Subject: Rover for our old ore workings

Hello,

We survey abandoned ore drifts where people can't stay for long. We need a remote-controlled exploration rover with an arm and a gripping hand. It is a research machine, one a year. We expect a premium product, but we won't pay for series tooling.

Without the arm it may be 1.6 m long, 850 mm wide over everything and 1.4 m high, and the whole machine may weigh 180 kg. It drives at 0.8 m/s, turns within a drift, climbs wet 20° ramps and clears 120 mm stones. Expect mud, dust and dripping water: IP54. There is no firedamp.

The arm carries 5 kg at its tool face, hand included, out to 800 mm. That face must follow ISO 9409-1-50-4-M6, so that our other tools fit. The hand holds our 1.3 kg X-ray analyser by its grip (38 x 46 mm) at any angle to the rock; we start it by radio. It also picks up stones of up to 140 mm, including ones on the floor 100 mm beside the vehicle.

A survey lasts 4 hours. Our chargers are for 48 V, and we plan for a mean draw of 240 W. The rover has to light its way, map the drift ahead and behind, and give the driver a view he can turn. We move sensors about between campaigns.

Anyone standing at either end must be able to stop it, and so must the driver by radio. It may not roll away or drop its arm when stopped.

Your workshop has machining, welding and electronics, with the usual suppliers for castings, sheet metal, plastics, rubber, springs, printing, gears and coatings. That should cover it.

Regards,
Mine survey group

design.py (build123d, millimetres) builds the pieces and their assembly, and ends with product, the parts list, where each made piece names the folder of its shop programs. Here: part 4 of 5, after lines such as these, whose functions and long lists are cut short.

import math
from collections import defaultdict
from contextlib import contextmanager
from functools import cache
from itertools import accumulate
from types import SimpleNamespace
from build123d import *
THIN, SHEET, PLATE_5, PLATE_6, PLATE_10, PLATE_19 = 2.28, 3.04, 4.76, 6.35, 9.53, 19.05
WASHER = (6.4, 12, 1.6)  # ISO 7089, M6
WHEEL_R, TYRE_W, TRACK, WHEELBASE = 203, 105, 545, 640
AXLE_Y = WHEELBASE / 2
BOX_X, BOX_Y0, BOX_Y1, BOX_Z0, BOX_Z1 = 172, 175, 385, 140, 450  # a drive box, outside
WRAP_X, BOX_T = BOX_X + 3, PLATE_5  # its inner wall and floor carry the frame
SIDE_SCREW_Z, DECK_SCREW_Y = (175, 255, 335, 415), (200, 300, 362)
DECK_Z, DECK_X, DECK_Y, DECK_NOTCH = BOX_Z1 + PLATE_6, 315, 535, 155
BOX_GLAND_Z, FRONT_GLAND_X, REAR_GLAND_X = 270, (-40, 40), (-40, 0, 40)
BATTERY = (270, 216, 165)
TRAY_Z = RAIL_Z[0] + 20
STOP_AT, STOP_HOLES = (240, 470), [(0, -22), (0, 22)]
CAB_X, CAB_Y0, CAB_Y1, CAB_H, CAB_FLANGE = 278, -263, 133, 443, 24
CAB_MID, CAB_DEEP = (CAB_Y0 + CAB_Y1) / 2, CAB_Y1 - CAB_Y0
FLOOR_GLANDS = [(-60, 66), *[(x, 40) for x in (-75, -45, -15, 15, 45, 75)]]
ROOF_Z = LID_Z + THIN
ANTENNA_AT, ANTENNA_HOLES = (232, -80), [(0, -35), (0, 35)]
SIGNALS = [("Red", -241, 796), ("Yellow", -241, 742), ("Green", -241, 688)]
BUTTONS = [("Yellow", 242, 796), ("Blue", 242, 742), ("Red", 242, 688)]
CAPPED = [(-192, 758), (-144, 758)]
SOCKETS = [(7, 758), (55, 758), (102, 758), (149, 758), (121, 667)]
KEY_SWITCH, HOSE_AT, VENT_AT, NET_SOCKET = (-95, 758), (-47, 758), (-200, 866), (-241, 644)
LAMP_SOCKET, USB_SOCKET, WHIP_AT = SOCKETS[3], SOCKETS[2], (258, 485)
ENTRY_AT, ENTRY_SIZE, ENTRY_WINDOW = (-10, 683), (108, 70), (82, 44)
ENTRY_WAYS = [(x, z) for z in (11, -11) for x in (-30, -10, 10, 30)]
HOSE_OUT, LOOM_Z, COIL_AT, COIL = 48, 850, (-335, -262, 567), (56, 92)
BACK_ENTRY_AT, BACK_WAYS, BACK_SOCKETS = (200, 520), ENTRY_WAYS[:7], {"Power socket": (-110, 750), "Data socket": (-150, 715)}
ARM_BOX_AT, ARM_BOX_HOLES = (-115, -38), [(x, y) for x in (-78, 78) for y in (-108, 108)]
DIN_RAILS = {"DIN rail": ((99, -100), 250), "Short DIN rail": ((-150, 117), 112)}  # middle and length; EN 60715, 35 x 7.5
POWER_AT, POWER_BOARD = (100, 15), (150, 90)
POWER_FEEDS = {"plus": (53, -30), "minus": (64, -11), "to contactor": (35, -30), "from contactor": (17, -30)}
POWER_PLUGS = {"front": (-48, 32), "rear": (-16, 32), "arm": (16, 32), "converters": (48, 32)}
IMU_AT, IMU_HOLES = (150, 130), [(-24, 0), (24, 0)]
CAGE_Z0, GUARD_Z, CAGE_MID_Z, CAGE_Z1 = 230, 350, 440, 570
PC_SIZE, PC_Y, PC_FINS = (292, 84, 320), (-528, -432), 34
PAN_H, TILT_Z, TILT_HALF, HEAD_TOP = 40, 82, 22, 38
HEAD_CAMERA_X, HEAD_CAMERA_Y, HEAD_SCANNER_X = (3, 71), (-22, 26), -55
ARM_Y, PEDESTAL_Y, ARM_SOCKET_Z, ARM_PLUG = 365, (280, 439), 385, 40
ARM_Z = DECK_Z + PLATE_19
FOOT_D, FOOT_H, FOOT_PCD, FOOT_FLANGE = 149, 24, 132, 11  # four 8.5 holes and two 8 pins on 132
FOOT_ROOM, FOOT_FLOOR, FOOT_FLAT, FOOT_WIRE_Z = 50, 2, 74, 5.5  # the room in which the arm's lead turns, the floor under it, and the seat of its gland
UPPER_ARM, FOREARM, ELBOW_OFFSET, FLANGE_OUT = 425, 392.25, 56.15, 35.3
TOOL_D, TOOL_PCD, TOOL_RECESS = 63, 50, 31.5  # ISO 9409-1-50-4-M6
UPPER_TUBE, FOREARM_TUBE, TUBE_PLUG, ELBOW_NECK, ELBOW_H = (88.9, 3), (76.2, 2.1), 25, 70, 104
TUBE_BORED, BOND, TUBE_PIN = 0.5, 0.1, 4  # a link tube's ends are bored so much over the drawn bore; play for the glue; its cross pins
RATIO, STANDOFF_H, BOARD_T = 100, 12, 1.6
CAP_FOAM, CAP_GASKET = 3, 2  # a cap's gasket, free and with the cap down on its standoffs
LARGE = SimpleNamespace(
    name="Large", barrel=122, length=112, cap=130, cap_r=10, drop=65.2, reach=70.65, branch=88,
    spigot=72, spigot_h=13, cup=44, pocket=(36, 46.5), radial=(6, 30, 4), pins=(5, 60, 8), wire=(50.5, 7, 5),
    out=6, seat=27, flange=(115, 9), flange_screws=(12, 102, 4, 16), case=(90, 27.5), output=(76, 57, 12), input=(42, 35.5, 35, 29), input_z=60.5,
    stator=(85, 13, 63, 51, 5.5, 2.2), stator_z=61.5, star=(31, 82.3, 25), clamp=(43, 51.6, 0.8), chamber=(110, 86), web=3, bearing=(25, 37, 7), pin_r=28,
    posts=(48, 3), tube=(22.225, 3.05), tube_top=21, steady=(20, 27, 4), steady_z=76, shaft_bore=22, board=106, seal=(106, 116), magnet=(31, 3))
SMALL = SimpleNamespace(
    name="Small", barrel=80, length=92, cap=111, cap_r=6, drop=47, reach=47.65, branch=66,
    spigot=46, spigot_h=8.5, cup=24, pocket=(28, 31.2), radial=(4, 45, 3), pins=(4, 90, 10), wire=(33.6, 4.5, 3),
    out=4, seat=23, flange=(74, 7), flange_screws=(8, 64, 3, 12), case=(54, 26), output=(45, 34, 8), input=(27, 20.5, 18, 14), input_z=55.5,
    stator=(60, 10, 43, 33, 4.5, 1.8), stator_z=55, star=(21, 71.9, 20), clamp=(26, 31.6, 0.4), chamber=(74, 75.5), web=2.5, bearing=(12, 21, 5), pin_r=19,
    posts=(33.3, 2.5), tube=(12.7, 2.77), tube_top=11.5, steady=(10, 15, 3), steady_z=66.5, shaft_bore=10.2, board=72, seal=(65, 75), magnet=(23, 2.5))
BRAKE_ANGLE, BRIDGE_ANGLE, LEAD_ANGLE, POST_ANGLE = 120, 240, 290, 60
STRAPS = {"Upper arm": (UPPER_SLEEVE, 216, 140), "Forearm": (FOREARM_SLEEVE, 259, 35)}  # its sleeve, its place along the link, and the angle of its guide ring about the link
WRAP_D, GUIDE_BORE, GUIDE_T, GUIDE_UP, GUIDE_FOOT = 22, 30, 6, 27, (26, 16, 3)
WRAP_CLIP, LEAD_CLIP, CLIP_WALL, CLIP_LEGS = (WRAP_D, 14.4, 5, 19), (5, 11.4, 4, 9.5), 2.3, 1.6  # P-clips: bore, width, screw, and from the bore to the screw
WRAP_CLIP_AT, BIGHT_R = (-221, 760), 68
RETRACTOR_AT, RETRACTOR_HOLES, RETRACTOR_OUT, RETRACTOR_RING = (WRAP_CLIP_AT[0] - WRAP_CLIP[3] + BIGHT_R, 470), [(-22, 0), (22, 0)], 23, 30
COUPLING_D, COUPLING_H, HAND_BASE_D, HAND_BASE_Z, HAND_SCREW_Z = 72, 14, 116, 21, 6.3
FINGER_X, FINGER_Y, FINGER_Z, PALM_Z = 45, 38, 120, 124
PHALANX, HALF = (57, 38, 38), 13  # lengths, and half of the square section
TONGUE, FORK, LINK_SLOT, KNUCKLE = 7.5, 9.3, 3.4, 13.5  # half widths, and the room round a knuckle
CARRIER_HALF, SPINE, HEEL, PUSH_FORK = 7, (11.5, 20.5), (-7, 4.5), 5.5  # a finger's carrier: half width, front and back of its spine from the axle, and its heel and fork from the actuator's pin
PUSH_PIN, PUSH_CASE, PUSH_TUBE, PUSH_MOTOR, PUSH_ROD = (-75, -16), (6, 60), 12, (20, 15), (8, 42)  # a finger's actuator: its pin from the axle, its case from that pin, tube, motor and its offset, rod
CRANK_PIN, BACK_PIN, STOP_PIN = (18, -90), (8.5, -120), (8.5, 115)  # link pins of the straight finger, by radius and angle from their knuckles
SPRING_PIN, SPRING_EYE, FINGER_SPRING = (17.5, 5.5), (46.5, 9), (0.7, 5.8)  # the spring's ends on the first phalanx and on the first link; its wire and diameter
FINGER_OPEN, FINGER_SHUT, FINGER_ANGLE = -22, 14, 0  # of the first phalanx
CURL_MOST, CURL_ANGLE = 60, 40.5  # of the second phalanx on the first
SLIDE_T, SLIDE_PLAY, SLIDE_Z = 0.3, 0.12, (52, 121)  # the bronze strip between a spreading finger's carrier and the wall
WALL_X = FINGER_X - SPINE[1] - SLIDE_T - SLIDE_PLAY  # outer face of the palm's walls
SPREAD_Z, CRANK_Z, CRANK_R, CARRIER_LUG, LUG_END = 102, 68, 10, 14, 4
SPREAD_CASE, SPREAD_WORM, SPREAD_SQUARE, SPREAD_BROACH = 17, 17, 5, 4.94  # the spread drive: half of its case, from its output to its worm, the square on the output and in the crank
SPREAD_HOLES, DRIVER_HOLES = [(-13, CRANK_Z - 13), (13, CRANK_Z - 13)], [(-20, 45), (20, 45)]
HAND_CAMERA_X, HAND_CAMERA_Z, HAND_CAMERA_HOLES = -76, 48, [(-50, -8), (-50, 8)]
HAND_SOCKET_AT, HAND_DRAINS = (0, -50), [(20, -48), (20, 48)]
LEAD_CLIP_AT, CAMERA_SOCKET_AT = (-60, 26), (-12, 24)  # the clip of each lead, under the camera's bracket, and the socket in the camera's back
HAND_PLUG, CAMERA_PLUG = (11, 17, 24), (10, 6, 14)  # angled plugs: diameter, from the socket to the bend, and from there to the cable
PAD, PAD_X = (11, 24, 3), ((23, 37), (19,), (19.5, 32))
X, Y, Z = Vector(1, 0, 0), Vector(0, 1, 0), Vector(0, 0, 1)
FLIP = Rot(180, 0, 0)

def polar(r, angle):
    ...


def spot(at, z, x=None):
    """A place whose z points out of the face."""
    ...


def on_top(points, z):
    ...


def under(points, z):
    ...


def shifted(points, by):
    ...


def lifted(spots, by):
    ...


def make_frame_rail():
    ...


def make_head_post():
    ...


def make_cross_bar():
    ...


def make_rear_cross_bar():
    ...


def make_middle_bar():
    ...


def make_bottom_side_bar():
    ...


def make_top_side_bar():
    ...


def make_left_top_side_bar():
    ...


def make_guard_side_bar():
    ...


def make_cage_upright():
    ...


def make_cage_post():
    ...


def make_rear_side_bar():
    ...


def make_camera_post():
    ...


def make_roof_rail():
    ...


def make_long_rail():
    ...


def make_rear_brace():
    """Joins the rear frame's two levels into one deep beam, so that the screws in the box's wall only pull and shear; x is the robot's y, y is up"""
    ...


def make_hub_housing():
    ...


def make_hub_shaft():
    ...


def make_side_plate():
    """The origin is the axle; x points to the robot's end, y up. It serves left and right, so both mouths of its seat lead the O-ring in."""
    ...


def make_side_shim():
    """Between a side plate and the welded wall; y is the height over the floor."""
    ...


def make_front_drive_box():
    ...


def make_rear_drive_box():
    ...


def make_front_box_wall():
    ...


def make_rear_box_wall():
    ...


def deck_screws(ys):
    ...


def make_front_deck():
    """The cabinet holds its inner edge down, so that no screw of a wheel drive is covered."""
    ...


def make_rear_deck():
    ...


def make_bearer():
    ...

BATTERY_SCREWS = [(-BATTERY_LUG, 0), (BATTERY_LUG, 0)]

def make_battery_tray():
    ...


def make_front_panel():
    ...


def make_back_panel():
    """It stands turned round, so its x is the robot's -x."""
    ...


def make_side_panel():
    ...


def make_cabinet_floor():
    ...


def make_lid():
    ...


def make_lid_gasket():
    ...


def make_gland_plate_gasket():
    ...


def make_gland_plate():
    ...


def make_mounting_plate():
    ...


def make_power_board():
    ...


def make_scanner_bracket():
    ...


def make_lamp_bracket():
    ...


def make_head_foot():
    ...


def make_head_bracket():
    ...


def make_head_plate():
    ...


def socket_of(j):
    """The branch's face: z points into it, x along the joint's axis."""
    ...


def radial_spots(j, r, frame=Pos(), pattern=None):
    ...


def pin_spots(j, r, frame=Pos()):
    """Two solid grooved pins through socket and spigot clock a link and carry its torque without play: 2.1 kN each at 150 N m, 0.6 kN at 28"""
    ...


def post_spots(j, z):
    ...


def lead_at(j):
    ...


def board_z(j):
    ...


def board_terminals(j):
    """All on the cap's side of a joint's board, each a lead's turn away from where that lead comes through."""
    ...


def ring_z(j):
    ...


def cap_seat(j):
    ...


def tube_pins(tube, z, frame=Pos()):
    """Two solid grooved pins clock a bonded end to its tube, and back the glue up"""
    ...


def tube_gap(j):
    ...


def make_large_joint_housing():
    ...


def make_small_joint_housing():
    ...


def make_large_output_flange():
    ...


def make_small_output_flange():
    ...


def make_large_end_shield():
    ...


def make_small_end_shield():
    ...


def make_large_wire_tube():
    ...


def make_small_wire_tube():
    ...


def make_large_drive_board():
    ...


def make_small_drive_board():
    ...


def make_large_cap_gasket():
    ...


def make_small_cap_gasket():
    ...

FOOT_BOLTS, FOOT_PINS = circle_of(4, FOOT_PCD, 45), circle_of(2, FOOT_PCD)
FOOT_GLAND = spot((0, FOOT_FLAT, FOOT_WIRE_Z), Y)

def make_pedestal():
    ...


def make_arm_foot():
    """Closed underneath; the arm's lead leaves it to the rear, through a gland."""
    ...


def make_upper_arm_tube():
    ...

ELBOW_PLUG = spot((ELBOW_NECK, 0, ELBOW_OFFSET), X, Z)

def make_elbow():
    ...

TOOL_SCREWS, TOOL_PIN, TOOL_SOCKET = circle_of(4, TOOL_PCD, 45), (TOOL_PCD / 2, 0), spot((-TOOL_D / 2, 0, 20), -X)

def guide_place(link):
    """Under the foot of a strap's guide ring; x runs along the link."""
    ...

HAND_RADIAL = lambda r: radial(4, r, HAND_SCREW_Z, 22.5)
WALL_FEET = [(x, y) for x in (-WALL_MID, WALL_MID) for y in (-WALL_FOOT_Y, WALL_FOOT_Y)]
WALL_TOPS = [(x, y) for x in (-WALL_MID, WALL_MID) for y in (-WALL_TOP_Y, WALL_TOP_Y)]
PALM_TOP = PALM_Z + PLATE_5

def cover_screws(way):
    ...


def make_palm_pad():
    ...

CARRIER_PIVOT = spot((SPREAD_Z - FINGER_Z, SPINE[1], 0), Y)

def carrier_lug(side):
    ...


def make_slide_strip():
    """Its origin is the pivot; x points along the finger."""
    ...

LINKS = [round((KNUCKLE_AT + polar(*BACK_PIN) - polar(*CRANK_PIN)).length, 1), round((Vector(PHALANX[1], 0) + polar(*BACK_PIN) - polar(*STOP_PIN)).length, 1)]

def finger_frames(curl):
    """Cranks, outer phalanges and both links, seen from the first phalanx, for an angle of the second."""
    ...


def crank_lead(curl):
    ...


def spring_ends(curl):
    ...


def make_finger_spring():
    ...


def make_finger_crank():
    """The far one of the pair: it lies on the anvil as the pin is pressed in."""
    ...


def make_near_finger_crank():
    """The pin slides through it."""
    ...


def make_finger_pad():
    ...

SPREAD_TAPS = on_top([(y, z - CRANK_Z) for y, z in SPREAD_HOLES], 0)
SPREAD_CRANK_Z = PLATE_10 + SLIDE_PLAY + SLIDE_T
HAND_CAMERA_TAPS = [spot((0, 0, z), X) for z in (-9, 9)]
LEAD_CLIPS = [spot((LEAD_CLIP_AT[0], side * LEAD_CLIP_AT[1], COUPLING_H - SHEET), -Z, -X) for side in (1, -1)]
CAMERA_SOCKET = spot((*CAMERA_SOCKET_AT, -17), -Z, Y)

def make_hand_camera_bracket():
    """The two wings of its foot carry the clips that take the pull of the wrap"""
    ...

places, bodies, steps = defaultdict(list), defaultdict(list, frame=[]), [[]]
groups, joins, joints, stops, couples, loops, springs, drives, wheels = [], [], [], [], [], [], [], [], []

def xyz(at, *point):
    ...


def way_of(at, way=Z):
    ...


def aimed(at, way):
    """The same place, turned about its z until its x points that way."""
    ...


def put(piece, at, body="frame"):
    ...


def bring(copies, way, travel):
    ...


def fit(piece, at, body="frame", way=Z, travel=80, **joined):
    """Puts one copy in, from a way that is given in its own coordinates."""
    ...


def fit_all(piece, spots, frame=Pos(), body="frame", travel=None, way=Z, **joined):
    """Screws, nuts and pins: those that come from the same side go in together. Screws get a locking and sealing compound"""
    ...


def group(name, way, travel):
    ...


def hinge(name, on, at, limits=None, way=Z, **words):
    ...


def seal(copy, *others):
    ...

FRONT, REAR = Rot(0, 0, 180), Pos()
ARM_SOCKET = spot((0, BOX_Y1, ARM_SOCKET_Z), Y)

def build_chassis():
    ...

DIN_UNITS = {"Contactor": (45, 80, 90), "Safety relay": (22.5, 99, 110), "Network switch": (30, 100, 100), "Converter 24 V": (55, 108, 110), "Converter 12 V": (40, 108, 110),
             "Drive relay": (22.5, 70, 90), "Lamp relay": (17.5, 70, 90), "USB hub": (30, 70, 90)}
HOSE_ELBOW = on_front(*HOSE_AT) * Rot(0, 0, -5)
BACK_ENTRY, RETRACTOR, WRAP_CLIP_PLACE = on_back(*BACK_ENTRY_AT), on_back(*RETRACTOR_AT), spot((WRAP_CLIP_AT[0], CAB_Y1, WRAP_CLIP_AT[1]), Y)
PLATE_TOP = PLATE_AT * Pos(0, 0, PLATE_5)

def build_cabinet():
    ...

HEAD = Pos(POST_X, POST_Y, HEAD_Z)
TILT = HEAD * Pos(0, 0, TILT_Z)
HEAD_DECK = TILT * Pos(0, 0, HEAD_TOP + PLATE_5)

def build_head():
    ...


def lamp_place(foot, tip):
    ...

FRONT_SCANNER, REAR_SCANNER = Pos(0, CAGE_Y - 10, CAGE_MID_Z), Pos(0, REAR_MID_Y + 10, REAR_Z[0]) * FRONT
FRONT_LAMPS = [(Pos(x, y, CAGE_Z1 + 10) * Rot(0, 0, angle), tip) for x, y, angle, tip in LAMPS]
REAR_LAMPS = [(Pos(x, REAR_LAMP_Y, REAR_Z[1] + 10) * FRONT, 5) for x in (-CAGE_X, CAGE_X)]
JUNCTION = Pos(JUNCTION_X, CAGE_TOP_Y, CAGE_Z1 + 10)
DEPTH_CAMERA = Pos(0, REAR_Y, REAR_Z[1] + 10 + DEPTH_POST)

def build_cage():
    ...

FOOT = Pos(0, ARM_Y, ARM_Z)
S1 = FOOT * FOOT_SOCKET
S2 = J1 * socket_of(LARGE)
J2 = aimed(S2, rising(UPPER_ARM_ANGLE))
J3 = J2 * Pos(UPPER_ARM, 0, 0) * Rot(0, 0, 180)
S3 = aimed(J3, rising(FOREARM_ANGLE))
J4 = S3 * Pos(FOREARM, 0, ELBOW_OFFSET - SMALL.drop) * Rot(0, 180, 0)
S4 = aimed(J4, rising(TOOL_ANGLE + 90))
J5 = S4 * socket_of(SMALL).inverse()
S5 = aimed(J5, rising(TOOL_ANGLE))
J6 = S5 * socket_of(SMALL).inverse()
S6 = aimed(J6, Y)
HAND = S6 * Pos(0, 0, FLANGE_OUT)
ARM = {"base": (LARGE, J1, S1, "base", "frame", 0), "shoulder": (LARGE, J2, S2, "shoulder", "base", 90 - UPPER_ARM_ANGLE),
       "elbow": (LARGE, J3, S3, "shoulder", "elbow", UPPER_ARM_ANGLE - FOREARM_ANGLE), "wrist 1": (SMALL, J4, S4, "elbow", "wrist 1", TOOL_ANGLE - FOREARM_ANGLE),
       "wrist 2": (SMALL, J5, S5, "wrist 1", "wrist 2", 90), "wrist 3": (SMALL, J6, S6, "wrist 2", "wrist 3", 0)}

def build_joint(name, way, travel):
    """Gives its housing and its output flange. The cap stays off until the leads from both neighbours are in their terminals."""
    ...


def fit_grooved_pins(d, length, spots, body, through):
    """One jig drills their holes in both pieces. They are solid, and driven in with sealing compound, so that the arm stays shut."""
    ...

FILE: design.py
def join_socket(j, socket, body, through, outside=None):
    seal(*through)
    fit_grooved_pins(j.pins[0], 16, pin_spots(j, j.spigot / 2 + j.pins[2], socket), body, through)
    fit_all(f"Countersunk screw M{j.radial[2]}x{20 if outside else 16}", radial_spots(j, (outside or j.branch) / 2), socket, body, 40 if body == "frame" else 22)


def fit_sleeve(link, at, body, on):
    first, second = (("top", Z), ("bottom", -Z))[::1 if link in STRAPS else -1]
    half = fit(f"{link} sleeve {first[0]}", at, body, first[1], 70, glue=on)
    return half, fit(f"{link} sleeve {second[0]}", at, body, second[1], 70, sew=half)


def wind_on(piece, at, body, around):
    steps[-1].append({"put": [copy := put(piece, at, body)], "in_place": "wound"})
    joins.extend([copy, other, "tie"] for other in around)


def build_arm():
    housings, flanges = {}, {}
    pedestal = fit("Pedestal", Pos(0, ARM_Y, DECK_Z))
    fit_all("Dowel pin 8x18", on_top(FOOT_PINS, -9), FOOT, press=pedestal)
    foot = fit("Arm foot", FOOT, travel=20)
    fit("Foot gland", FOOT * FOOT_GLAND, travel=10)
    fit_all("Cap screw M8x25", on_top(FOOT_BOLTS, FOOT_FLANGE), FOOT)
    housings["base"], flanges["base"] = build_joint("base", Z, 20)
    join_socket(LARGE, S1, "frame", [foot, flanges["base"]])
    lower, upper, wrist = J2 * socket_of(LARGE), J3 * socket_of(LARGE), J4 * socket_of(SMALL)
    with group("upper arm", -Y, 15):
        with group("upper arm tube", Z, 20):
            tube, ends = fit("Upper arm tube", lower * Pos(0, 0, -tube_gap(LARGE)) * FLIP, "shoulder"), []
            for end in (lower, upper):
                ends.append(fit("Upper arm tube end", end, "shoulder", travel=30, glue=tube))
                fit_grooved_pins(TUBE_PIN, 8, tube_pins(UPPER_TUBE, -tube_gap(LARGE) - TUBE_PLUG / 2, end), "shoulder", [tube, ends[-1]])
        for name, end, plug in zip(("shoulder", "elbow"), (lower, upper), ends):
            housings[name], flanges[name] = build_joint(name, way_of(end), 20)
            join_socket(LARGE, end, "shoulder", [housings[name], plug])
    join_socket(LARGE, S2, "base", [housings["base"], flanges["shoulder"]])
    with group("forearm", Y, 20):
        elbow = fit("Elbow", S3, "elbow")
        tube = fit("Forearm tube", S3 * ELBOW_PLUG, "elbow", travel=30, glue=elbow)
        fit_grooved_pins(TUBE_PIN, 8, tube_pins(FOREARM_TUBE, TUBE_PLUG / 2, S3 * ELBOW_PLUG), "elbow", [tube, elbow])
        plug = fit("Forearm tube end", wrist, "elbow", travel=30, glue=tube)
        fit_grooved_pins(TUBE_PIN, 8, tube_pins(FOREARM_TUBE, -tube_gap(SMALL) - TUBE_PLUG / 2, wrist), "elbow", [tube, plug])
        housings["wrist 1"], flanges["wrist 1"] = build_joint("wrist 1", way_of(wrist), 20)
        join_socket(SMALL, wrist, "elbow", [housings["wrist 1"], plug])
    join_socket(LARGE, S3, "elbow", [elbow, flanges["elbow"]])
    for before, name, socket in (("wrist 1", "wrist 2", S4), ("wrist 2", "wrist 3", S5)):
        housings[name], flanges[name] = build_joint(name, way_of(socket), 20)
        join_socket(SMALL, socket, before, [housings[name], flanges[before]])
    with group("tool flange", way_of(S6), 20):
        flange = fit("Tool flange", S6, "wrist 3")
        fit("Tool socket", S6 * TOOL_SOCKET, "wrist 3", travel=15)
    join_socket(SMALL, S6, "wrist 3", [flange, flanges["wrist 3"]], SMALL.flange[0])
    for j, at, _, fixed, _, _ in ARM.values():
        fit(f"{j.name} joint cap", at * Pos(0, 0, -j.length - CAP_GASKET) * FLIP, fixed, travel=20)
        fit_all(f"Cap screw M{j.posts[1]}x8", post_spots(j, cap_seat(j) - 3), at, fixed, 25)
    with group("coupling", way_of(HAND), 15):
        coupling = fit("Coupling", HAND, "wrist 3")
        fit("Dowel pin 6x12", HAND * Pos(*TOOL_PIN, -6), "wrist 3", -Z, 10, press=coupling)
    fit_all("Cap screw M6x16", on_top(TOOL_SCREWS, COUPLING_H - 7), HAND, "wrist 3", 25)


def mount_arm():
    """Arm and pedestal go on and come off as one, by four screws and a plug that all lie in the open."""
    with group("arm", Z, 60):
        build_arm()
    fit_all("Cap screw M5x35", on_top(deck_screws(DECK_SCREW_Y[1:]), ARM_Z))
    fit("Arm socket plug", ARM_SOCKET * Pos(0, 0, 5), travel=15)


def dress_arm():
    build_hand()
    fit_all("Countersunk screw M4x16", HAND_RADIAL(43), HAND, "wrist 3")
    for link, at, body in (("Upper arm", J2 * Rot(-90, 0, 0), "shoulder"), ("Forearm", S3 * Rot(90, 0, 0), "elbow")):
        halves = fit_sleeve(link, at, body, f"{link} tube-1")
        wind_on(f"{link} strap", at, body, [*halves, fit("Guide ring", at * guide_place(link), body, travel=10)])
    fit_sleeve("Lower wrist", J5 * spot((0, 0, 0), -Y, -Z), "wrist 1", "Small joint housing-2")
    fit_sleeve("Upper wrist", J6 * spot((0, 0, 0), -Y, -Z), "wrist 2", "Small joint housing-3")
    wind_on("Cable tie", HAND * Pos(0, 0, -7.5), "wrist 3", ["Tool flange-1"])
    fit("Hand socket plug", HAND_SOCKET * Pos(0, 0, 3), "wrist 3", travel=9)
    fit("Hand camera plug", HAND_CAMERA * CAMERA_SOCKET, "wrist 3", travel=9)
    fit_all("Lead clip", LEAD_CLIPS, HAND, "wrist 3", 10)
    fit_all("Button screw M4x8", lifted(LEAD_CLIPS, CLIP_LEGS), HAND, "wrist 3")
    fit("Wrap clip", WRAP_CLIP_PLACE, travel=10)
    fit_all("Button screw M5x8", [Pos(0, 0, CLIP_LEGS)], WRAP_CLIP_PLACE)
    bring([put("Retractor", RETRACTOR), put("Retractor ring", RETRACTOR)], -X, 140)
    fit_all("Button screw M4x8", on_top(RETRACTOR_HOLES, 3), RETRACTOR)


FINGERS = {"thumb": HAND * FRONT * Pos(-SLIDE_T - SLIDE_PLAY, 0, 0), "upper finger": HAND * Pos(0, FINGER_Y, 0), "lower finger": HAND * Pos(0, -FINGER_Y, 0)}
FINGER_ROOT = spot((FINGER_X, 0, FINGER_Z), -Y, Z)
WALL_AT = spot((WALL_X - PLATE_10, 0, 0), X, Y)


def push_length(angle):
    """An actuator from pin to pin, for an angle of its cranks."""
    return math.dist(PUSH_PIN, polar(CRANK_PIN[0], CRANK_PIN[1] + angle))


def build_finger(name, base):
    root = FINGERS[name] * FINGER_ROOT
    first = root * Rot(0, 0, FINGER_ANGLE)
    *moving, links = finger_frames(CURL_ANGLE)
    (crank, second, third), links = ([first * at for at in row] for row in (moving, links))
    frames, parts, bars = (first, second, third), [f"{name} {word}" for word in ("root", "middle", "tip")], [f"{name} link {k}" for k in (1, 2)]
    hook, eye = ((first * Pos(p)).position for p in spring_ends(CURL_ANGLE))
    tail, case, rod_ = root * Pos(*PUSH_PIN), f"{name} actuator", f"{name} rod"
    tail, fork = (aimed(at, links[0].position - tail.position) for at in (tail, links[0]))
    with group(name, way_of(FINGERS[name], X), 20):
        bone = {2: fit("Third phalanx", third, parts[2])}
        for k, piece, link_piece in ((1, "Second phalanx", "Second link"), (0, "First phalanx", "First link")):
            fit(link_piece, links[k], bars[k], -X, 70)
            fit("Dowel pin 3x14", links[k] * Pos(LINKS[k], 0, -7), parts[k + 1], travel=20, press=bone[k + 1])
            bone[k] = fit(piece, frames[k], parts[k], (0.3 * k * Y - X).normalized(), 80)
            fit_all("Dowel pin 4x8", [Pos(0, 0, 4.5), Pos(0, 0, -4.5) * FLIP], frames[k + 1], parts[k], press=bone[k])
        stop = fit("Dowel pin 3x24", links[1] * Pos(0, 0, -12), parts[0], travel=30, press=bone[0])
        spring, = bring([put("Finger spring", spot(hook, eye - hook, way_of(first)), parts[0])], way_of(first, -X), 65)
        fit("Dowel pin 3x24", first * Pos(*SPRING_PIN, -12), parts[0], travel=30, press=bone[0])
        fit_all("Axle bush", [side * Pos(0, 0, FORK + 0.3) for side in (Pos(), FLIP)], first, parts[0], 8, press=bone[0])
        pair = (("Near finger crank", Pos()), ("Finger crank", Rot(0, 180, 0)))
        near, far = bring([put(piece, crank * side * Pos(0, 0, CARRIER_HALF + 0.2), name) for piece, side in pair], way_of(first, -X), 40)
        motor = bring([put("Finger motor", tail, case), put("Finger motor output", fork, rod_)], way_of(tail, -X), 30)
        fit("Dowel pin 4x18", links[0] * Pos(0, 0, -9), name, travel=25, press=far, glue=near)  # retaining compound on the pin's last 2 mm
        carrier = fit("Lower finger carrier" if name == "lower finger" else "Finger carrier", root, base, Y, 50)
        fit("Dowel pin 6x26", root * Pos(0, 0, -HALF), base, travel=30, press=carrier)
        fit("Dowel pin 4x14", tail * Pos(0, 0, -CARRIER_HALF), base, travel=18, press=carrier)
        if name != "thumb":
            fit("Slide strip", aimed(root * CARRIER_PIVOT, way_of(root, X)), base, travel=5, glue=carrier)
        for k, word in enumerate(("First", "Second", "Third")):
            fit(f"{word} glove", frames[k], parts[k], -Y, 35, glue=bone[k])
            for x in PAD_X[k]:
                fit("Finger pad", frames[k] * spot((x, HALF, 0), Y), parts[k], travel=2, glue=bone[k])
    drawn = FINGER_ANGLE + crank_lead(CURL_ANGLE)
    opened, eased, shut = (round(push_length(angle) - push_length(drawn), 2) for angle in (FINGER_OPEN, drawn - 12, FINGER_SHUT + crank_lead(CURL_MOST)))
    hinge(name, base, crank)
    hinge(case, base, tail)
    stroke = Vector(way_of(fork, Y)).cross(Vector(way_of(root))).normalized()  # square to the pins
    joints.append({"name": rod_, "type": "slide", "on": case, "moves": rod_, "at": xyz(fork), "axis": list(stroke), "range": [opened, shut]})
    loops.append({"between": [rod_, name], "at": xyz(fork), "axis": way_of(root)})
    hinge(parts[0], name, first)
    hinge(parts[1], parts[0], second, (-CURL_ANGLE, CURL_MOST - CURL_ANGLE), holds_by="load", after={rod_: eased})
    hinge(parts[2], parts[1], third)
    stops.extend({"joint": parts[1], "at": at, "between": [bone[1], stop]} for at in joints[-2]["range"])
    for k in (0, 1):
        hinge(bars[k], (name, parts[0])[k], links[k])
        loops.append({"between": [bars[k], parts[k + 1]], "at": xyz(links[k], LINKS[k], 0, 0), "axis": way_of(root)})
    springs.append({"copy": spring, "from": [parts[0], xyz(Pos(hook))], "to": [bars[0], xyz(Pos(eye))]})
    drives.append({"joint": rod_, "by": motor, "rated": 450, "peak": 675, "speed": 6.3, "brake": True})


SPREAD_MOTOR = HAND * WALL_AT * Pos(0, CRANK_Z, 0)
HAND_DRIVER = HAND * FRONT * WALL_AT * Pos(0, DRIVER_HOLES[0][1], 0) * FLIP
HAND_CAMERA = HAND * Pos(HAND_CAMERA_X, 0, HAND_CAMERA_Z)
HAND_SOCKET = HAND * spot((*HAND_SOCKET_AT, COUPLING_H), -Z, -X)


def build_hand():
    palm, out = "wrist 3", way_of(HAND)
    with group("hand", out, 20):
        fit("Hand base", HAND, palm)
        fit("Hand socket", HAND_SOCKET, palm, travel=12)
        with group("finger wall", out, 10):
            fit("Finger wall", HAND * WALL_AT, palm)
            motor = bring([put("Spread motor", SPREAD_MOTOR, palm), put("Spread motor output", SPREAD_MOTOR, "spread")], way_of(SPREAD_MOTOR, -Z), 20)
            fit_all("Countersunk screw M3x16", lifted(SPREAD_TAPS, PLATE_10), SPREAD_MOTOR, palm)
            crank = SPREAD_MOTOR * Pos(0, 0, SPREAD_CRANK_Z)
            fit("Spread crank", crank, "spread", travel=10, press=motor[1])
            hinge("spread", palm, crank, (-45, 45))
            for name, side in (("upper finger", 1), ("lower finger", -1)):
                base, pivot = f"{name} base", FINGERS[name] * FINGER_ROOT * CARRIER_PIVOT
                hinge(base, palm, pivot)
                build_finger(name, base)
                fit("Pivot screw", pivot, base, travel=19)
                pins = crank * Pos(0, side * CRANK_R, PLATE_6), crank * Pos(side * (FINGER_Y - CARRIER_LUG), 0, PLATE_6)
                at = aimed(pins[0], pins[1].position - pins[0].position)
                fit("Spread link", at * Pos(0, 0, 1.6), f"{name} spread link", travel=25)
                fit("Link screw", pins[0], "spread", travel=25)
                fit("Link screw", pins[1], base, travel=25)
                hinge(f"{name} spread link", "spread", at)
                loops.append({"between": [f"{name} spread link", base], "at": xyz(pins[1]), "axis": way_of(crank)})
            drives.append({"joint": "spread", "by": motor, "rated": 2, "peak": 3, "speed": 45, "brake": True})
        with group("thumb wall", way_of(HAND, -X), 90):
            fit("Thumb wall", HAND * FRONT * WALL_AT, palm)
            build_finger("thumb", palm)
            root = FINGERS["thumb"] * FINGER_ROOT
            fit_all("Washer M6", lifted([CARRIER_PIVOT], PLATE_10), root, palm, 5)
            fit_all("Cap screw M6x20", lifted([CARRIER_PIVOT], PLATE_10 + WASHER[2]), root, palm)
            fit_all("Cap screw M3x16", lifted([carrier_lug(1)], PLATE_10), root, palm)
            fit("Hand driver", HAND_DRIVER, palm, travel=10)
            fit_all("Button screw M3x10", on_top([(y, 0) for y, _ in DRIVER_HOLES], 3), HAND_DRIVER, palm)
        fit_all("Countersunk screw M4x16", under(WALL_FEET, COUPLING_H), HAND, palm)
        plate = fit("Palm plate", HAND * Pos(0, 0, PALM_Z), palm, Y, 120)
        fit_all("Countersunk screw M4x12", on_top(WALL_TOPS, PALM_TOP), HAND, palm)
        fit("Palm pad", HAND * Pos(0, 0, PALM_TOP), palm, Y, 120, glue=plate)
        for piece, way in (("Thumb cover", -1), ("Finger cover", 1)):
            fit(piece, HAND, palm, way * X, 80)
            fit_all("Tapping screw 2.9x16", under(cover_screws(way), COUPLING_H), HAND, palm)
        with group("hand camera", way_of(HAND, -X), 30):
            bracket = fit("Hand camera bracket", HAND, palm)
            fit_all("Clinch nut M4", [s * Pos(0, 0, -SHEET) * FLIP for s in LEAD_CLIPS], HAND, palm, 5, press=bracket)
            fit("Hand camera", HAND_CAMERA, palm, -X, 10)
            fit_all("Countersunk screw M3x8", lifted(HAND_CAMERA_TAPS, SHEET), HAND_CAMERA, palm)
        fit_all("Button screw M4x10", under(HAND_CAMERA_HOLES, COUPLING_H - SHEET), HAND, palm)


def build_robot():
    build_chassis()
    mount_arm()
    build_cabinet()
    build_cage()
    build_head()
    dress_arm()
    at = HAND * spot((0, 0, 0), -X, Z)
    bring([put(f"Analyser {part}", at, "wrist 3") for part in ("body", "head")], way_of(HAND, Y), 150)
    fit("Analyser foot", at, "wrist 3", -Y, 30)
    fit("Battery", Pos(0, 0, TRAY_Z + SHEET), way=X, travel=480)
    for x, y in BATTERY_SCREWS:
        steps[-1].append({"put": [put("Thumb screw", Pos(x, y, TRAY_Z + SHEET + 5))], "path": [[0, 0, 16], [x, 0, 0]]})


# ---------------------------------------------------------------- cables
BLACK_LEAD, GREEN_LEAD, BEIGE_LEAD, WHITE_LEAD, TEAL_LEAD = "black rubber", "#5c8048 rubber", "#b8aca0 rubber", "#e0dcd8 rubber", "#207878 rubber"
cables = []


def lead(d, finish, *path):
    """path: points, (point, direction) pairs, and names of the body that the points after them ride on."""
    body, rows = "frame", []
    for p in path:
        if isinstance(p, str):
            body = p
        else:
            rows.append((body, *map(Vector, p)) if len(p) == 2 else (body, Vector(p), None))
    through = []
    for k, (body, at, way) in enumerate(rows):
        way = way or (rows[k + 1][1] - at).normalized() + (at - rows[k - 1][1]).normalized()
        through.append([body, [round(v, 2) for v in at], [round(v, 4) for v in way.normalized()]])
    cables.append({"d": d, "finish": finish, "through": through})


def along(at, point=(0, 0, 0), way=Z):
    return xyz(at, *point), way_of(at, way)


def routed(r, *corners, at=Pos()):
    """Straight runs with bends of radius r."""
    p = [Vector(xyz(at, *c)) for c in corners]
    ways = [(b - a).normalized() for a, b in zip(p, p[1:])]
    out = [(p[0], ways[0])]
    for q, a, b in zip(p[1:], ways, ways[1:]):
        cut = r * math.tan(math.radians(a.get_angle(b) / 2))
        out += [(q - a * cut, a), (q + b * cut, b)]
    out.append((p[-1], ways[-1]))
    return [s for k, s in enumerate(out) if not k or (s[0] - out[k - 1][0]).length > 0.5]


def backward(path):
    return [p if isinstance(p, str) else (p[0], -Vector(p[1])) for p in path[::-1]]


def terminal(unit, x=0, y=0):
    return xyz(places[unit][0], x, y, DIN_UNITS[unit][2])


def power_plug(name):
    x, y = (POWER_FEEDS | POWER_PLUGS)[name]
    return xyz(PLATE_TOP, POWER_AT[0] + x, POWER_AT[1] + y, STANDOFF_H + BOARD_T)


def over(a, b, level):
    return a, (*a[:2], level), (*b[:2], level), b


def to_wall(d, source, x, y, z, turn_y):
    """From a terminal up to the loom under the lid, and down to a place in a wall."""
    return routed(3.2 * d, *over(source, (x, turn_y, z), LOOM_Z + len(cables) % 6 * 5), (x, y, z))


def hanging_coil(turns, grow):
    return [(COIL_AT[0] + 0.94 * u, COIL_AT[1] - 0.33 * u - 1.2 * k, COIL_AT[2] + v)
            for k in range(1, 6 * turns - 1) for u, v in [(polar(COIL[0] + grow * k, 90 + 60 * k)[0], polar(COIL[1] + 0.4 * grow * k, 90 + 60 * k)[1])]]


def wire_chassis():
    (front, rear, arm, rear_can, front_can), floor_y, cross = [x for x, _ in FLOOR_GLANDS[2:]], FLOOR_GLANDS[-1][1], TRAY_Z + SHEET + BATTERY[2] + 11
    for pole, (x, y), aside, out, level in (("minus", FLOOR_GLANDS[0], -4.5, -204, 635), ("plus", FLOOR_GLANDS[1], 4.5, -190, 620)):
        socket = (-BATTERY[0] / 2 - 14, aside - 40, TRAY_Z + SHEET + 70)
        lead(8, BLACK_LEAD, *routed(25, socket, (out, *socket[1:]), (out, y, cross), *over((x, y, cross), power_plug(pole), level)))
    for way, name, level in ((1, "to contactor", 660), (-1, "from contactor", 645)):
        lead(8, BLACK_LEAD, *routed(25, *over(power_plug(name), terminal("Contactor", 0, -14 * way), level)))
    lead(7, BLACK_LEAD, *routed(22, power_plug("arm"), (*power_plug("arm")[:2], 600), (20, -60, 600), (ARM_BOX_AT[0] + 86, -60, 600)))
    lead(7, BLACK_LEAD, *routed(22, *over(power_plug("converters"), terminal("Converter 24 V", 15, 24), 640)))
    lead(5, BLACK_LEAD, *routed(16, *over(terminal("Converter 24 V", 20, 10), terminal("Converter 12 V", 0, 24), 625)))
    for unit, y in (("Safety relay", -24), ("Network switch", -24)):
        lead(4, BLACK_LEAD, *routed(13, *over(terminal("Converter 24 V", -20, y), terminal(unit, 0, y), 625)))
    lead(4, BLACK_LEAD, *routed(13, *over(terminal("Safety relay", -6), terminal("Contactor", -12), 625)))
    for unit, y in (("Safety relay", -150), ("Network switch", -140)):
        start = terminal(unit, -6, y - CAB_MID - DIN_RAILS["DIN rail"][0][1])
        lead(5, BLACK_LEAD, *routed(16, start, (*start[:2], 690), (ARM_BOX_AT[0] + 86, y, 690)))
    lead(4, BLACK_LEAD, *routed(13, *over(terminal("Converter 12 V", 12, 24), xyz(PLATE_TOP, *IMU_AT, 22), 625)))

    for k, (d, source, unit) in enumerate(((5, "Converter 24 V", "Drive relay"), (5, "Converter 24 V", "Lamp relay"), (4, "Converter 24 V", "USB hub"), (3, "Safety relay", "Drive relay"), (3, "Safety relay", "Lamp relay"))):
        lead(d, BLACK_LEAD, *routed(3.2 * d, *over(terminal(source, -9, 26 - 6 * k), terminal(unit, 0, -18 if d > 3 else -10), 730 + 6 * k)))
    lead(4, BLACK_LEAD, *routed(13, *over(terminal("USB hub", 0, 18), terminal("Drive relay", 0, 18), 610)))

    def to_box(source, level, floor_x, side, box_x):
        return [*over(source, (floor_x, floor_y, cross), level), (box_x, side * 126, cross), (box_x, side * 126, BOX_GLAND_Z)]

    feeds = ((9, power_plug("front"), 560, front, -1, -40), (9, power_plug("rear"), 580, rear, 1, -40),
             (5, terminal("Safety relay", 6, 24), 680, front_can, -1, 40), (5, terminal("Safety relay", 6, 12), 700, rear_can, 1, 40))
    for d, source, level, floor_x, side, x in feeds:
        face = BOX_Y0 + BOX_T + 32
        lead(d, BLACK_LEAD, *routed(28, *to_box(source, level, floor_x, side, x), *[(x, side * y, z) for y, z in ((face + 35, BOX_GLAND_Z), (face + 35, 330), (face, 330))]))
    for end in (FRONT, REAR):
        for side in (-1, 1):
            x = side * (BOX_X - PLATE_10 - 108)
            lead(8, BLACK_LEAD, *routed(25, (x, AXLE_Y, WHEEL_R + 52), (x, AXLE_Y, 355), (x, face, 355), at=end))
    source = (ARM_BOX_AT[0] + 86, -30, 660)
    lead(7, BLACK_LEAD, *routed(22, source, (arm, -30, 660), *to_box(source, 660, arm, 1, 0)[2:], (0, AXLE_Y, BOX_GLAND_Z), (0, AXLE_Y, ARM_SOCKET_Z), xyz(ARM_SOCKET, 0, 0, -14)))

def wire_panel():
    for k, (_, x, z) in enumerate(SIGNALS + BUTTONS):
        lead(3, BLACK_LEAD, *to_wall(3, terminal("Safety relay", 0, 3 * k - 18), x, CAB_Y0 + 40, z, CAB_Y0 + 70 + k % 3 * 5))
    lead(3, BLACK_LEAD, *to_wall(3, terminal("Converter 24 V", 0, -28), KEY_SWITCH[0], CAB_Y0 + 40, KEY_SWITCH[1], CAB_Y0 + 70))
    for k, (x, z) in enumerate([*CAPPED, *SOCKETS, NET_SOCKET]):
        unit = {LAMP_SOCKET: "Lamp relay", USB_SOCKET: "USB hub"}.get((x, z), "Network switch")
        lead(5, BLACK_LEAD, *to_wall(5, terminal(unit, 5, 6 * k - 21), x, CAB_Y0 + (20 if x < -200 else 26), z, CAB_Y0 + 50))
    lead(3, BLACK_LEAD, *to_wall(3, terminal("Safety relay", 0, 6), WHIP_AT[0], CAB_Y0 + 16, WHIP_AT[1], CAB_Y0 + 90))
    lead(5, BLACK_LEAD, *routed(16, *over(terminal("Network switch", -8, 0), (*ANTENNA_AT, 0), LOOM_Z - 20)[:3], (*ANTENNA_AT, ROOF_Z)))


def wire_front():
    def entry(k, d, unit):
        x, z = shifted(ENTRY_WAYS, ENTRY_AT)[k]
        return to_wall(d, terminal(unit, -6, 6 * k - 21), x, CAB_Y0 - 19, z, CAB_Y0 + 42)

    def plug(x, z, high=29):
        return (x, CAB_Y0 - high, z), -Y

    def computer(row, k):
        return (-75 + 30 * k, PC_Y[row], CAGE_Z0 + 22 + PC_SIZE[2]), -Z

    def scanner(x):
        return along(FRONT_SCANNER, (x, -45, 104), -Z)

    left, right = (lamp_place(*lamp) for lamp in FRONT_LAMPS)
    hose = [along(HOSE_ELBOW, (34, 0, HOSE_OUT), X), (40, -335, 715), (60, -385, 635), ((62, -404, CAGE_Z0 + 10 + PC_SIZE[2]), -Z)]
    lead(36, BLACK_LEAD, *hose)  # conduit round the computers' supply, the CAN lead and the inertial unit's lead
    for d, source, up in ((7, terminal("Converter 24 V", 20, -24), 0), (5, terminal("Safety relay", 6, -24), 6), (4, xyz(PLATE_TOP, IMU_AT[0] + 10, IMU_AT[1], 22), -6)):
        bend = routed(22, (0, up, 4), (0, up, HOSE_OUT), (22, up, HOSE_OUT), at=HOSE_ELBOW)
        lead(d, BLACK_LEAD, *to_wall(d, source, HOSE_AT[0], CAB_Y0 + 14, HOSE_AT[1] + up, CAB_Y0 + 45), *bend, *hose[1:])
    lead(6, BLACK_LEAD, *routed(19, *over(computer(1, 1)[0], computer(0, 1)[0], CAGE_Z1 + 25)))
    lead(6, BEIGE_LEAD, *entry(0, 6, "Network switch"), (-75, -305, 715), (-85, -295, 760), (-40, -290, 800), (15, -290, 822), (65, -300, 825), (130, -320, 800), (160, -335, 745), (170, -355, 675), (140, -410, 630), computer(1, 5))
    lead(7, BLACK_LEAD, *entry(1, 7, "Lamp relay"), (-30, -340, 660), (-60, -440, 615), along(JUNCTION, (0, 22, 30), -Y))
    lead(6, TEAL_LEAD, *entry(5, 6, "Converter 24 V"), (-5, -330, 640), (30, -420, 625), (50, -560, 640), (35, -622, 600), scanner(30))
    lead(8.5, BEIGE_LEAD, *entry(4, 8.5, "Safety relay"), (-60, -318, 650), (-110, -345, 610), (-175, -375, 560), ((-236, -STOP_AT[1] + 34, 505), (-0.3, -1, -0.2)))
    lead(5, WHITE_LEAD, plug(*LAMP_SOCKET), (135, -325, 785), (95, -338, 805), (35, -345, 800), (-40, -352, 790), (-80, -348, 768), (-115, -335, 725), (-165, -330, 685), (-195, -340, 650), (-230, -400, 590), (-275, -490, 555),
         (-278, -545, 515), (-245, -590, 460), (-210, -605, 450), (-188, -600, 495), (-185, -590, 600), (-180, -575, 665), along(left, (0, -12, -32)))
    lead(6, BLACK_LEAD, plug(*SOCKETS[1]), (85, -345, 760), (125, -360, 720), (145, -375, 675), (110, -415, 625), computer(1, 4))
    lead(6, BLACK_LEAD, plug(*USB_SOCKET), (120, -330, 745), (165, -350, 690), (178, -400, 630), (130, -480, 615), (85, -520, 610), computer(0, 5))
    lead(6, BLACK_LEAD, plug(*SOCKETS[4]), (140, -322, 675), (175, -350, 660), (160, -420, 605), (80, -470, 625), (22, -520, 610), computer(0, 3))
    lead(6, BEIGE_LEAD, along(JUNCTION, (25, 5, 40), X), (-10, -548, 630), (35, -515, 645), (62, -520, 620), computer(0, 4))
    lead(6, BEIGE_LEAD, backward([computer(0, 2)])[0], (-22, -555, 612), (-40, -610, 610), scanner(-30))
    lead(6, TEAL_LEAD, backward([computer(1, 2)])[0], (-12, -460, 625), (0, -560, 650), (0, -618, 610), scanner(0))
    lead(5, BLACK_LEAD, along(JUNCTION, (25, -10, 20), X), (40, -580, 596), (95, -600, 600), (95, -632, 630), along(right, (0, -12, -32)))
    for k, (way, x, grow) in enumerate(((2, HEAD_CAMERA_X[0], 0.8), (3, HEAD_CAMERA_X[1], -0.6))):
        start = [*entry(way, 6.5, "Network switch"), (-45, -318 - 7 * k, 672), (-145, -312, 645 + 7 * k), (-240, -302, 640 + 7 * k), (-300, -280, 662), *hanging_coil(4, grow)]
        rise = ([((-339, -273, 669), (-3, 1, 0.5)), (-420, -215, 655), (-385, -195, 695), (-338, -190, 770), (-332, -170, 845), (-342, -120, 905), (-345, -90, 985), (-295, -50, 1060)],
                [((-341, -274, 662), (-3, 1, 0.5)), (-375, -245, 715), (-400, -220, 780), (-395, -200, 860), (-345, -160, 925), (-265, -100, 965), (-195, -20, 1010)])[k]
        lead(6.5, GREEN_LEAD, *start, *rise, "head tilt", xyz(HEAD_DECK, x - 50, 85, -10), along(HEAD_DECK, (x, 40, 23), -Y))
    for way in (1, -1):  # the cords that tie the coil
        knot = spot((COIL_AT[0] - 4, COIL_AT[1] - 13, COIL_AT[2] + way * COIL[1]), (0.94, -0.33, 0), Z)
        lead(4, "black fabric", *[along(knot * Rot(0, 0, 90 * k), (17, 0, k - 5), Y) for k in range(11)])
    hang = [(-45, -325, 645), (-170, -312, 652), (-240, -302, 632), (-275, -305, 595), (-315, -300, 520), (-350, -290, 545), (-345, -255, 655), (-328, -185, 830), (-315, -160, 915)]
    lead(6, BLACK_LEAD, *entry(7, 6, "Drive relay"), *hang, (-295, -140, 975), (-262, -100, 1022), along(HEAD, (-66, -4, 17), X))
    lead(5, BLACK_LEAD, *entry(6, 5, "Drive relay"), *[(x, y - 7, z - 5) for x, y, z in hang], (-285, -125, 1000), "head pan", along(TILT, (-49, 0, PAN_H - TILT_Z + 13), X))
    # The head scanner's lead is 0.75 m long: its bow before the panel is the slack for the head's whole pan and tilt
    lead(6, BEIGE_LEAD, plug(*NET_SOCKET, 12), (-241, -308, 659), (-294, -372, 680), (-282, -284, 800), (-282, -262, 950), (-270, -150, 1000), (-280, -125, 1080), "head tilt", along(HEAD_DECK, (HEAD_SCANNER_X - 48, 10, 16), X))


def wrap_path():
    """From its clip on the back panel the wrap hangs in a bight, which the retractor keeps taut, and slides through the rings on both straps and round the elbow.
    The bight gives 0.36 m: a quarter turn of wrist 3 takes 0.1 m, and half a turn 0.25. At the hand each lead has a clip, so no pull reaches a plug"""
    x, y, z = xyz(WRAP_CLIP_PLACE, -WRAP_CLIP[3], 0, WRAP_D / 2 + CLIP_WALL)
    ring, rise = Vector(xyz(RETRACTOR, 0, RETRACTOR_RING - (GUIDE_BORE - WRAP_D) / 2, RETRACTOR_OUT)), Vector(0, *polar(1, 62))
    upper, fore = (xyz(at, 0, 0, GUIDE_UP) for at in places["Guide ring"])
    return [((x, y, z + 10), -Z), ((x, y, z - 10), -Z), ((x, ring.Y, ring.Z + BIGHT_R), -Z), (ring, X), "base", (ring + (X + rise) * BIGHT_R, rise),
            "shoulder", (upper, (-1, 2, 9)), (-157, 306, 890), "elbow", (-179, 315, 989), (-135, 318, 1050), (-41, 318, 1075), (fore, (8, -5, 3)),
            "wrist 1", ((160, 228, 1165), (5, -9, 1)), "wrist 3", ((235, 170, 1196), (9, -2, 4)), along(HAND, (-89, -14, -52), (0, 0.4, 1))]


def wire_rear():
    def entry(k, d, unit):
        x, _, z = xyz(BACK_ENTRY, *BACK_WAYS[k], 0)
        return routed(3.2 * d, *over(terminal(unit, 6, 5 * k - 20), (x, CAB_Y1 - 30 - 10 * (k // 4), z), LOOM_Z + 4 * k), (x, CAB_Y1 + 19, z))

    def low(k, d, unit):
        """Along the deck, under the shoulder's swing."""
        return [*entry(k, d, unit), *[((BACK_ENTRY_AT[0] + 25 - 14 * (k % 4) - 7 * (k // 4), y, ARM_Z + 9), Y) for y in (260, 450)]]

    def socket(name, unit):
        """From the unit to a socket in the back panel; gives the start of the lead on its plug."""
        x, z = BACK_SOCKETS[name]
        lead(5, BLACK_LEAD, *to_wall(5, terminal(unit, 6, 20), x, CAB_Y1 - 26, z, CAB_Y1 - 50))
        return ((x, CAB_Y1 + 29, z), Y), ((x - 11.5, CAB_Y1 + 45, z + 11.5), Z - X)

    lead(6, BEIGE_LEAD, *entry(0, 6, "Safety relay"), ((STOP_AT[0], STOP_AT[1] - 34, 505), Y))
    for k, lamp in zip((6, 4), REAR_LAMPS):
        lead(5, BLACK_LEAD, *low(k, 5, "Lamp relay"), *[(40, 535, 480), (-90, 540, 490)][:2 * (k == 6)], along(lamp_place(*lamp), (0, 0, -32)))
    lead(6, BLACK_LEAD, *low(1, 6, "USB hub"), (100, 545, 580), along(DEPTH_CAMERA, (60, -30, 39), Y))
    lead(6, BLACK_LEAD, *low(5, 6, "Converter 12 V"), (60, 530, 560), (-45, 570, 615), along(DEPTH_CAMERA, (-60, -30, 39), Y))
    for k, unit, x in ((2, "Network switch", 30), (3, "Converter 24 V", 0)):
        lead(6, TEAL_LEAD, *low(k, 6, unit), (70 - x, 535, 465), along(REAR_SCANNER, (x, -45, 104), -Z))
    wrap = wrap_path()
    lead(WRAP_D, BLACK_LEAD, *wrap)  # spiral wrap round the two leads to the hand
    (x, y, z), _ = wrap[0]
    into_wrap = ((x + 18, y, z + 22), -X), ((x, y, z + 4), -Z)

    def through_clip(side):
        x, y, z = LEAD_CLIP_AT[0] + LEAD_CLIP[3], LEAD_CLIP_AT[1], COUPLING_H - SHEET - LEAD_CLIP[0] / 2 - CLIP_WALL
        return [along(HAND, (x - 10, side * 2, z - 15), (2, 0, 3)), *[along(HAND, (x, side * (y + end), z), side * Y) for end in (-6, 6)]]

    lead(5, TEAL_LEAD, *socket("Data socket", "USB hub"), *into_wrap, *wrap[1:], *through_clip(1),
         along(HAND, (-69, 56, 15), (-2, 0, 1)), along(HAND_CAMERA * CAMERA_SOCKET, (CAMERA_PLUG[2], 0, CAMERA_PLUG[1]), -X))
    lead(5, WHITE_LEAD, *socket("Power socket", "Drive relay"), *into_wrap, *wrap[1:], *through_clip(-1), along(HAND, (-43, -46.5, 0), (2, -1, -1.4)),
         along(HAND_SOCKET, (HAND_PLUG[2], 0, 3 + HAND_PLUG[1]), -X))


def wire_arm():
    """Inside the arm a lead is a bundle of single cores with ferrules, which pass every way on it."""
    def to_terminal(name, start, terminal_, z=None):
        """Up from a place on the cap's side of a joint's board, over, and down into a terminal."""
        j, at, _, fixed, _, _ = ARM[name]
        a, b, top = Vector(*start), Vector(*board_terminals(j)[terminal_]), board_z(j) - BOARD_T
        z = z or top - 3
        return [along(at, a + Z * z, -Z), fixed, along(at, (a + b) / 2 + Z * (z - (b - a).length / 2), (b - a).normalized()), along(at, b + Z * z), along(at, b + Z * top)]

    def through_tube(name, terminal_="shaft"):
        """From the output's side to the joint's board."""
        j, at, _, _, out, _ = ARM[name]
        return [out, along(at, (0, 0, 4), -Z), *to_terminal(name, (0, 0), terminal_, ring_z(j))]

    def entering_branch(name):
        j, at, _, fixed, _, _ = ARM[name]
        x, r = j.wire[0], 3.05 * j.wire[2]
        return [fixed, *routed(r, (x + r, 0, -j.drop), (x, 0, -j.drop), (x, 0, board_z(j)), at=at), *to_terminal(name, (x, 0), "branch")]

    def leaving_branch(name):
        return [ARM[name][3], *backward([p for p in entering_branch(name) if not isinstance(p, str)])]

    def leaving_tube(name, terminal_="shaft"):
        out, a, b, fixed, *rest = through_tube(name, terminal_)
        return [fixed, *backward(rest), out, *backward([a, b])]

    big, thin = LARGE.wire[2], SMALL.wire[2]
    behind, level = PEDESTAL_Y[1] + 42, ARM_Z + FOOT_WIRE_Z
    tail = routed(3.2 * big, xyz(ARM_SOCKET, 0, 0, 5 + ARM_PLUG), (0, behind, ARM_SOCKET_Z), (0, behind, level), (0, ARM_Y, level), (0, ARM_Y, ARM_Z + FOOT_H))
    lead(big, BLACK_LEAD, *tail, *through_tube("base")[2:])
    lead(big, BLACK_LEAD, *leaving_branch("base")[:-1], *through_tube("shoulder"))
    lead(big, BLACK_LEAD, *leaving_branch("shoulder"), *entering_branch("elbow"))
    lead(thin, BLACK_LEAD, *leaving_tube("elbow", "outlet"), *routed(25, (0, 0, 20), (0, 0, ELBOW_OFFSET), (100, 0, ELBOW_OFFSET), at=S3), *entering_branch("wrist 1"))
    for a, b in (("wrist 1", "wrist 2"), ("wrist 2", "wrist 3")):
        lead(thin, BLACK_LEAD, *leaving_tube(a)[:-1], *entering_branch(b))
    lead(thin, BLACK_LEAD, *leaving_tube("wrist 3", "outlet"), *routed(9.5, (0, 0, 9), (0, 0, 20), (12 - TOOL_D / 2, 0, 20), at=S6))
    for name, (j, at, _, fixed, _, _) in ARM.items():
        solenoid = polar(j.pin_r, BRAKE_ANGLE)
        lead(j.wire[2], BLACK_LEAD, fixed, along(at, (*lead_at(j), -j.stator_z - j.stator[1] - j.stator[4]), -Z), *to_terminal(name, lead_at(j), "motor"))
        lead(1.5, BLACK_LEAD, fixed, along(at, (*solenoid, board_z(j) + 3), -Z), *to_terminal(name, solenoid, "brake"))
    top, x, z = 10 - WALL_X + PLATE_10, FINGER_X - PUSH_PIN[1] - PUSH_MOTOR[1], SPREAD_Z - 6  # an actuator's lead leaves it near the pivot, where the spread hardly moves it
    for name, side in (("upper finger", 1), ("lower finger", -1)):
        lead(2, BLACK_LEAD, f"{name} actuator", along(FINGERS[name], (x, -side * PUSH_MOTOR[0] / 2, z), -side * Y), "wrist 3", *routed(6.5, (x, side * 2, z - 22), (x, side * 2, 42), (top, side * 2, 42), at=HAND))
    lead(2, BLACK_LEAD, "thumb actuator", along(FINGERS["thumb"], (x, -PUSH_MOTOR[0] / 2, 56), -Y), "wrist 3", *routed(6.5, (-x, 24, 56), (-x, 36, 56), (top - 3, 36, 56), (top - 3, 16, 56), at=HAND))
    x = WALL_X - PLATE_10 - 9
    lead(2, BLACK_LEAD, "wrist 3", *routed(6.5, (x, -46, CRANK_Z + SPREAD_WORM - 8.5), (x, -46, 47), (x, -9, 47), (top, -9, 47), at=HAND))
    lead(5, BLACK_LEAD, "wrist 3", *routed(15.5, (*HAND_SOCKET_AT, COUPLING_H + 9), (*HAND_SOCKET_AT, 40), (top - 3.5, -16, 40), at=HAND))


def wire_robot():
    wire_chassis()
    wire_arm()
    wire_panel()
    wire_front()
    wire_rear()


# ---------------------------------------------------------------- materials, finishes and bought units
ALU, BENT, PROFILE, STEEL, ABS, NYLON = "aluminium 6061-T6", "aluminium 5052-H32", "aluminium 6063-T6", "steel", "ABS", "PA6"
ANODISED, BLACK_ANODISED, STAINLESS = "anodised aluminium", "black anodised aluminium", "stainless steel"
CABINET, CHASSIS, BLACK_PAINT, BLACK, RUBBER = "#d6d2cc paint", "#2c2e32 paint", "black paint", "black plastic", "black rubber"
WHEEL = "wheel 4.00-8 with chevron tyre, 406 x 105, steel rim with four holes on 80"
WHEEL_MOTOR = "brushless planetary gear motor 48 V 600 W, 70 to 1, 110 N m, 160 peak, 42 rpm, with encoder and holding brake, hollow output 20"
STOP = "emergency stop button in a box, 40 mm head, 2 NC, 24 V, IP67"
COMPUTER = "sealed fanless computer, quad core, 24 V 90 W, IP67"
SCANNER = "2D laser scanner 270 deg, 20 m, Ethernet, 24 V 10 W, IP67"
LAMP = "LED work lamp 24 V 27 W, 1200 lm, 60 deg, IP67"
PAN = "stepper worm gear rotary table 24 V 1 A, 3 N m, IP54, with encoder, home and limit sensors and RS-485 driver"
TILTER = "stepper worm gear tilt drive 24 V 1 A, 3 N m, IP54, with encoder, home and limit sensors and RS-485 driver"
LARGE_REDUCER, SMALL_REDUCER = "hollow-shaft strain wave reducer, size 25, 100 to 1, 108 N m mean, 157 peak, at least 250 momentary", "hollow-shaft strain wave reducer, size 14, 100 to 1, 11 N m mean, 28 peak, at least 45 momentary"
LARGE_MOTOR, SMALL_MOTOR = "frameless torque motor 85 x 13, bore 51, 1.4 N m, 4.5 peak, 48 V", "frameless torque motor 60 x 10, bore 33, 0.5 N m, 1.6 peak, 48 V"
FINGER_MOTOR = "electric linear actuator 24 V 16 W, 450 N, 675 peak, 6.3 mm/s, stroke 20, self-locking lead screw, with encoder, IP65"
SPREAD_DRIVE = "DC worm gear motor 24 V 4 W, 7.5 rpm, 2 N m, self-locking, with encoder, IP65"
RETRACTOR_REEL = "spring retractor 15 N, with 0.5 m of cord and a running ring, bore 30"
ANALYSER = "hand-held X-ray fluorescence analyser with its own battery"


def made(folder, material, finish):
    return {"folder": folder, "material": material, "finish": finish}


def bought(name, grams, finish, material, **words):
    return {"bought": name, "grams": grams, "finish": finish, "material": material, **words}


def screw(name):
    """Socket cap screws are of class 12.9, with zinc flake; the others are A2-70."""
    if name.startswith("ISO4762"):
        return {"bought": name, "material": "alloy steel 42CrMo4", "finish": "zinc steel"}
    return {"bought": name, "material": "stainless steel 304", "finish": STAINLESS}


def copies(piece, shape):
    return [at * shape for at in places[piece]]


if __name__ == "__main__":
    build_robot()
    wire_robot()
    assembly = Compound(children=[
        *copies("Frame rail", make_frame_rail()),  # Frame rail
        *copies("Head post", make_head_post()),  # Head post
        *copies("Cross bar", make_cross_bar()),  # Cross bar
        *copies("Rear cross bar", make_rear_cross_bar()),  # Rear cross bar
        *copies("Middle bar", make_middle_bar()),  # Middle bar
        *copies("Bottom side bar", make_bottom_side_bar()),  # Bottom side bar
        *copies("Top side bar", make_top_side_bar()),  # Top side bar
        *copies("Left top side bar", make_left_top_side_bar()),  # Left top side bar
        *copies("Guard side bar", make_guard_side_bar()),  # Guard side bar
        *copies("Cage upright", make_cage_upright()),  # Cage upright
        *copies("Cage post", make_cage_post()),  # Cage post
        *copies("Rear side bar", make_rear_side_bar()),  # Rear side bar
        *copies("Camera post", make_camera_post()),  # Camera post
        *copies("Roof rail", make_roof_rail()),  # Roof rail
        *copies("Long rail", make_long_rail()),  # Long rail
        *copies("Front drive box", make_front_drive_box()),  # Front drive box
        *copies("Rear drive box", make_rear_drive_box()),  # Rear drive box
        *copies("Front box wall", make_front_box_wall()),  # Front box wall
        *copies("Rear box wall", make_rear_box_wall()),  # Rear box wall
        *copies("Rear brace", make_rear_brace()),  # Rear brace
        *copies("Battery tray", make_battery_tray()),  # Battery tray
        *copies("Front deck", make_front_deck()),  # Front deck
        *copies("Rear deck", make_rear_deck()),  # Rear deck
        *copies("Side plate", make_side_plate()),  # Side plate
        *copies("Side shim", make_side_shim()),  # Side shim
        *copies("Bearer", make_bearer()),  # Bearer
        *copies("Hub housing", make_hub_housing()),  # Hub housing
        *copies("Pedestal", make_pedestal()),  # Pedestal
        *copies("Arm foot", make_arm_foot()),  # Arm foot
        *copies("Hub shaft", make_hub_shaft()),  # Hub shaft
        *copies("Finger crank", make_finger_crank()),  # Finger crank
        *copies("Near finger crank", make_near_finger_crank()),  # Near finger crank
        *copies("Slide strip", make_slide_strip()),  # Slide strip
        *copies("Finger spring", make_finger_spring()),  # Finger spring
        *copies("Front panel", make_front_panel()),  # Front panel
        *copies("Back panel", make_back_panel()),  # Back panel
        *copies("Side panel", make_side_panel()),  # Side panel
        *copies("Cabinet floor", make_cabinet_floor()),  # Cabinet floor
        *copies("Lid", make_lid()),  # Lid
        *copies("Gland plate", make_gland_plate()),  # Gland plate
        *copies("Mounting plate", make_mounting_plate()),  # Mounting plate
        *copies("Head plate", make_head_plate()),  # Head plate
        *copies("Lid gasket", make_lid_gasket()),  # Lid gasket
        *copies("Gland plate gasket", make_gland_plate_gasket()),  # Gland plate gasket
        *copies("Large cap gasket", make_large_cap_gasket()),  # Large cap gasket
        *copies("Small cap gasket", make_small_cap_gasket()),  # Small cap gasket
        *copies("Palm pad", make_palm_pad()),  # Palm pad
        *copies("Finger pad", make_finger_pad()),  # Finger pad
        *copies("Power board", make_power_board()),  # Power board
        *copies("Large drive board", make_large_drive_board()),  # Large drive board
        *copies("Small drive board", make_small_drive_board()),  # Small drive board
        *copies("Scanner bracket", make_scanner_bracket()),  # Scanner bracket
        *copies("Lamp bracket", make_lamp_bracket()),  # Lamp bracket
        *copies("Head bracket", make_head_bracket()),  # Head bracket
        *copies("Hand camera bracket", make_hand_camera_bracket()),  # Hand camera bracket
        *copies("Head foot", make_head_foot()),  # Head foot
        *copies("Large joint housing", make_large_joint_housing()),  # Large joint housing
        *copies("Small joint housing", make_small_joint_housing()),  # Small joint housing
        *copies("Elbow", make_elbow()),  # Elbow
        *copies("Large output flange", make_large_output_flange()),  # Large output flange
        *copies("Small output flange", make_small_output_flange()),  # Small output flange
        *copies("Large end shield", make_large_end_shield()),  # Large end shield
        *copies("Small end shield", make_small_end_shield()),  # Small end shield
        *copies("Large wire tube", make_large_wire_tube()),  # Large wire tube
        *copies("Small wire tube", make_small_wire_tube()),  # Small wire tube
        *copies("Upper arm tube", make_upper_arm_tube()),  # Upper arm tube
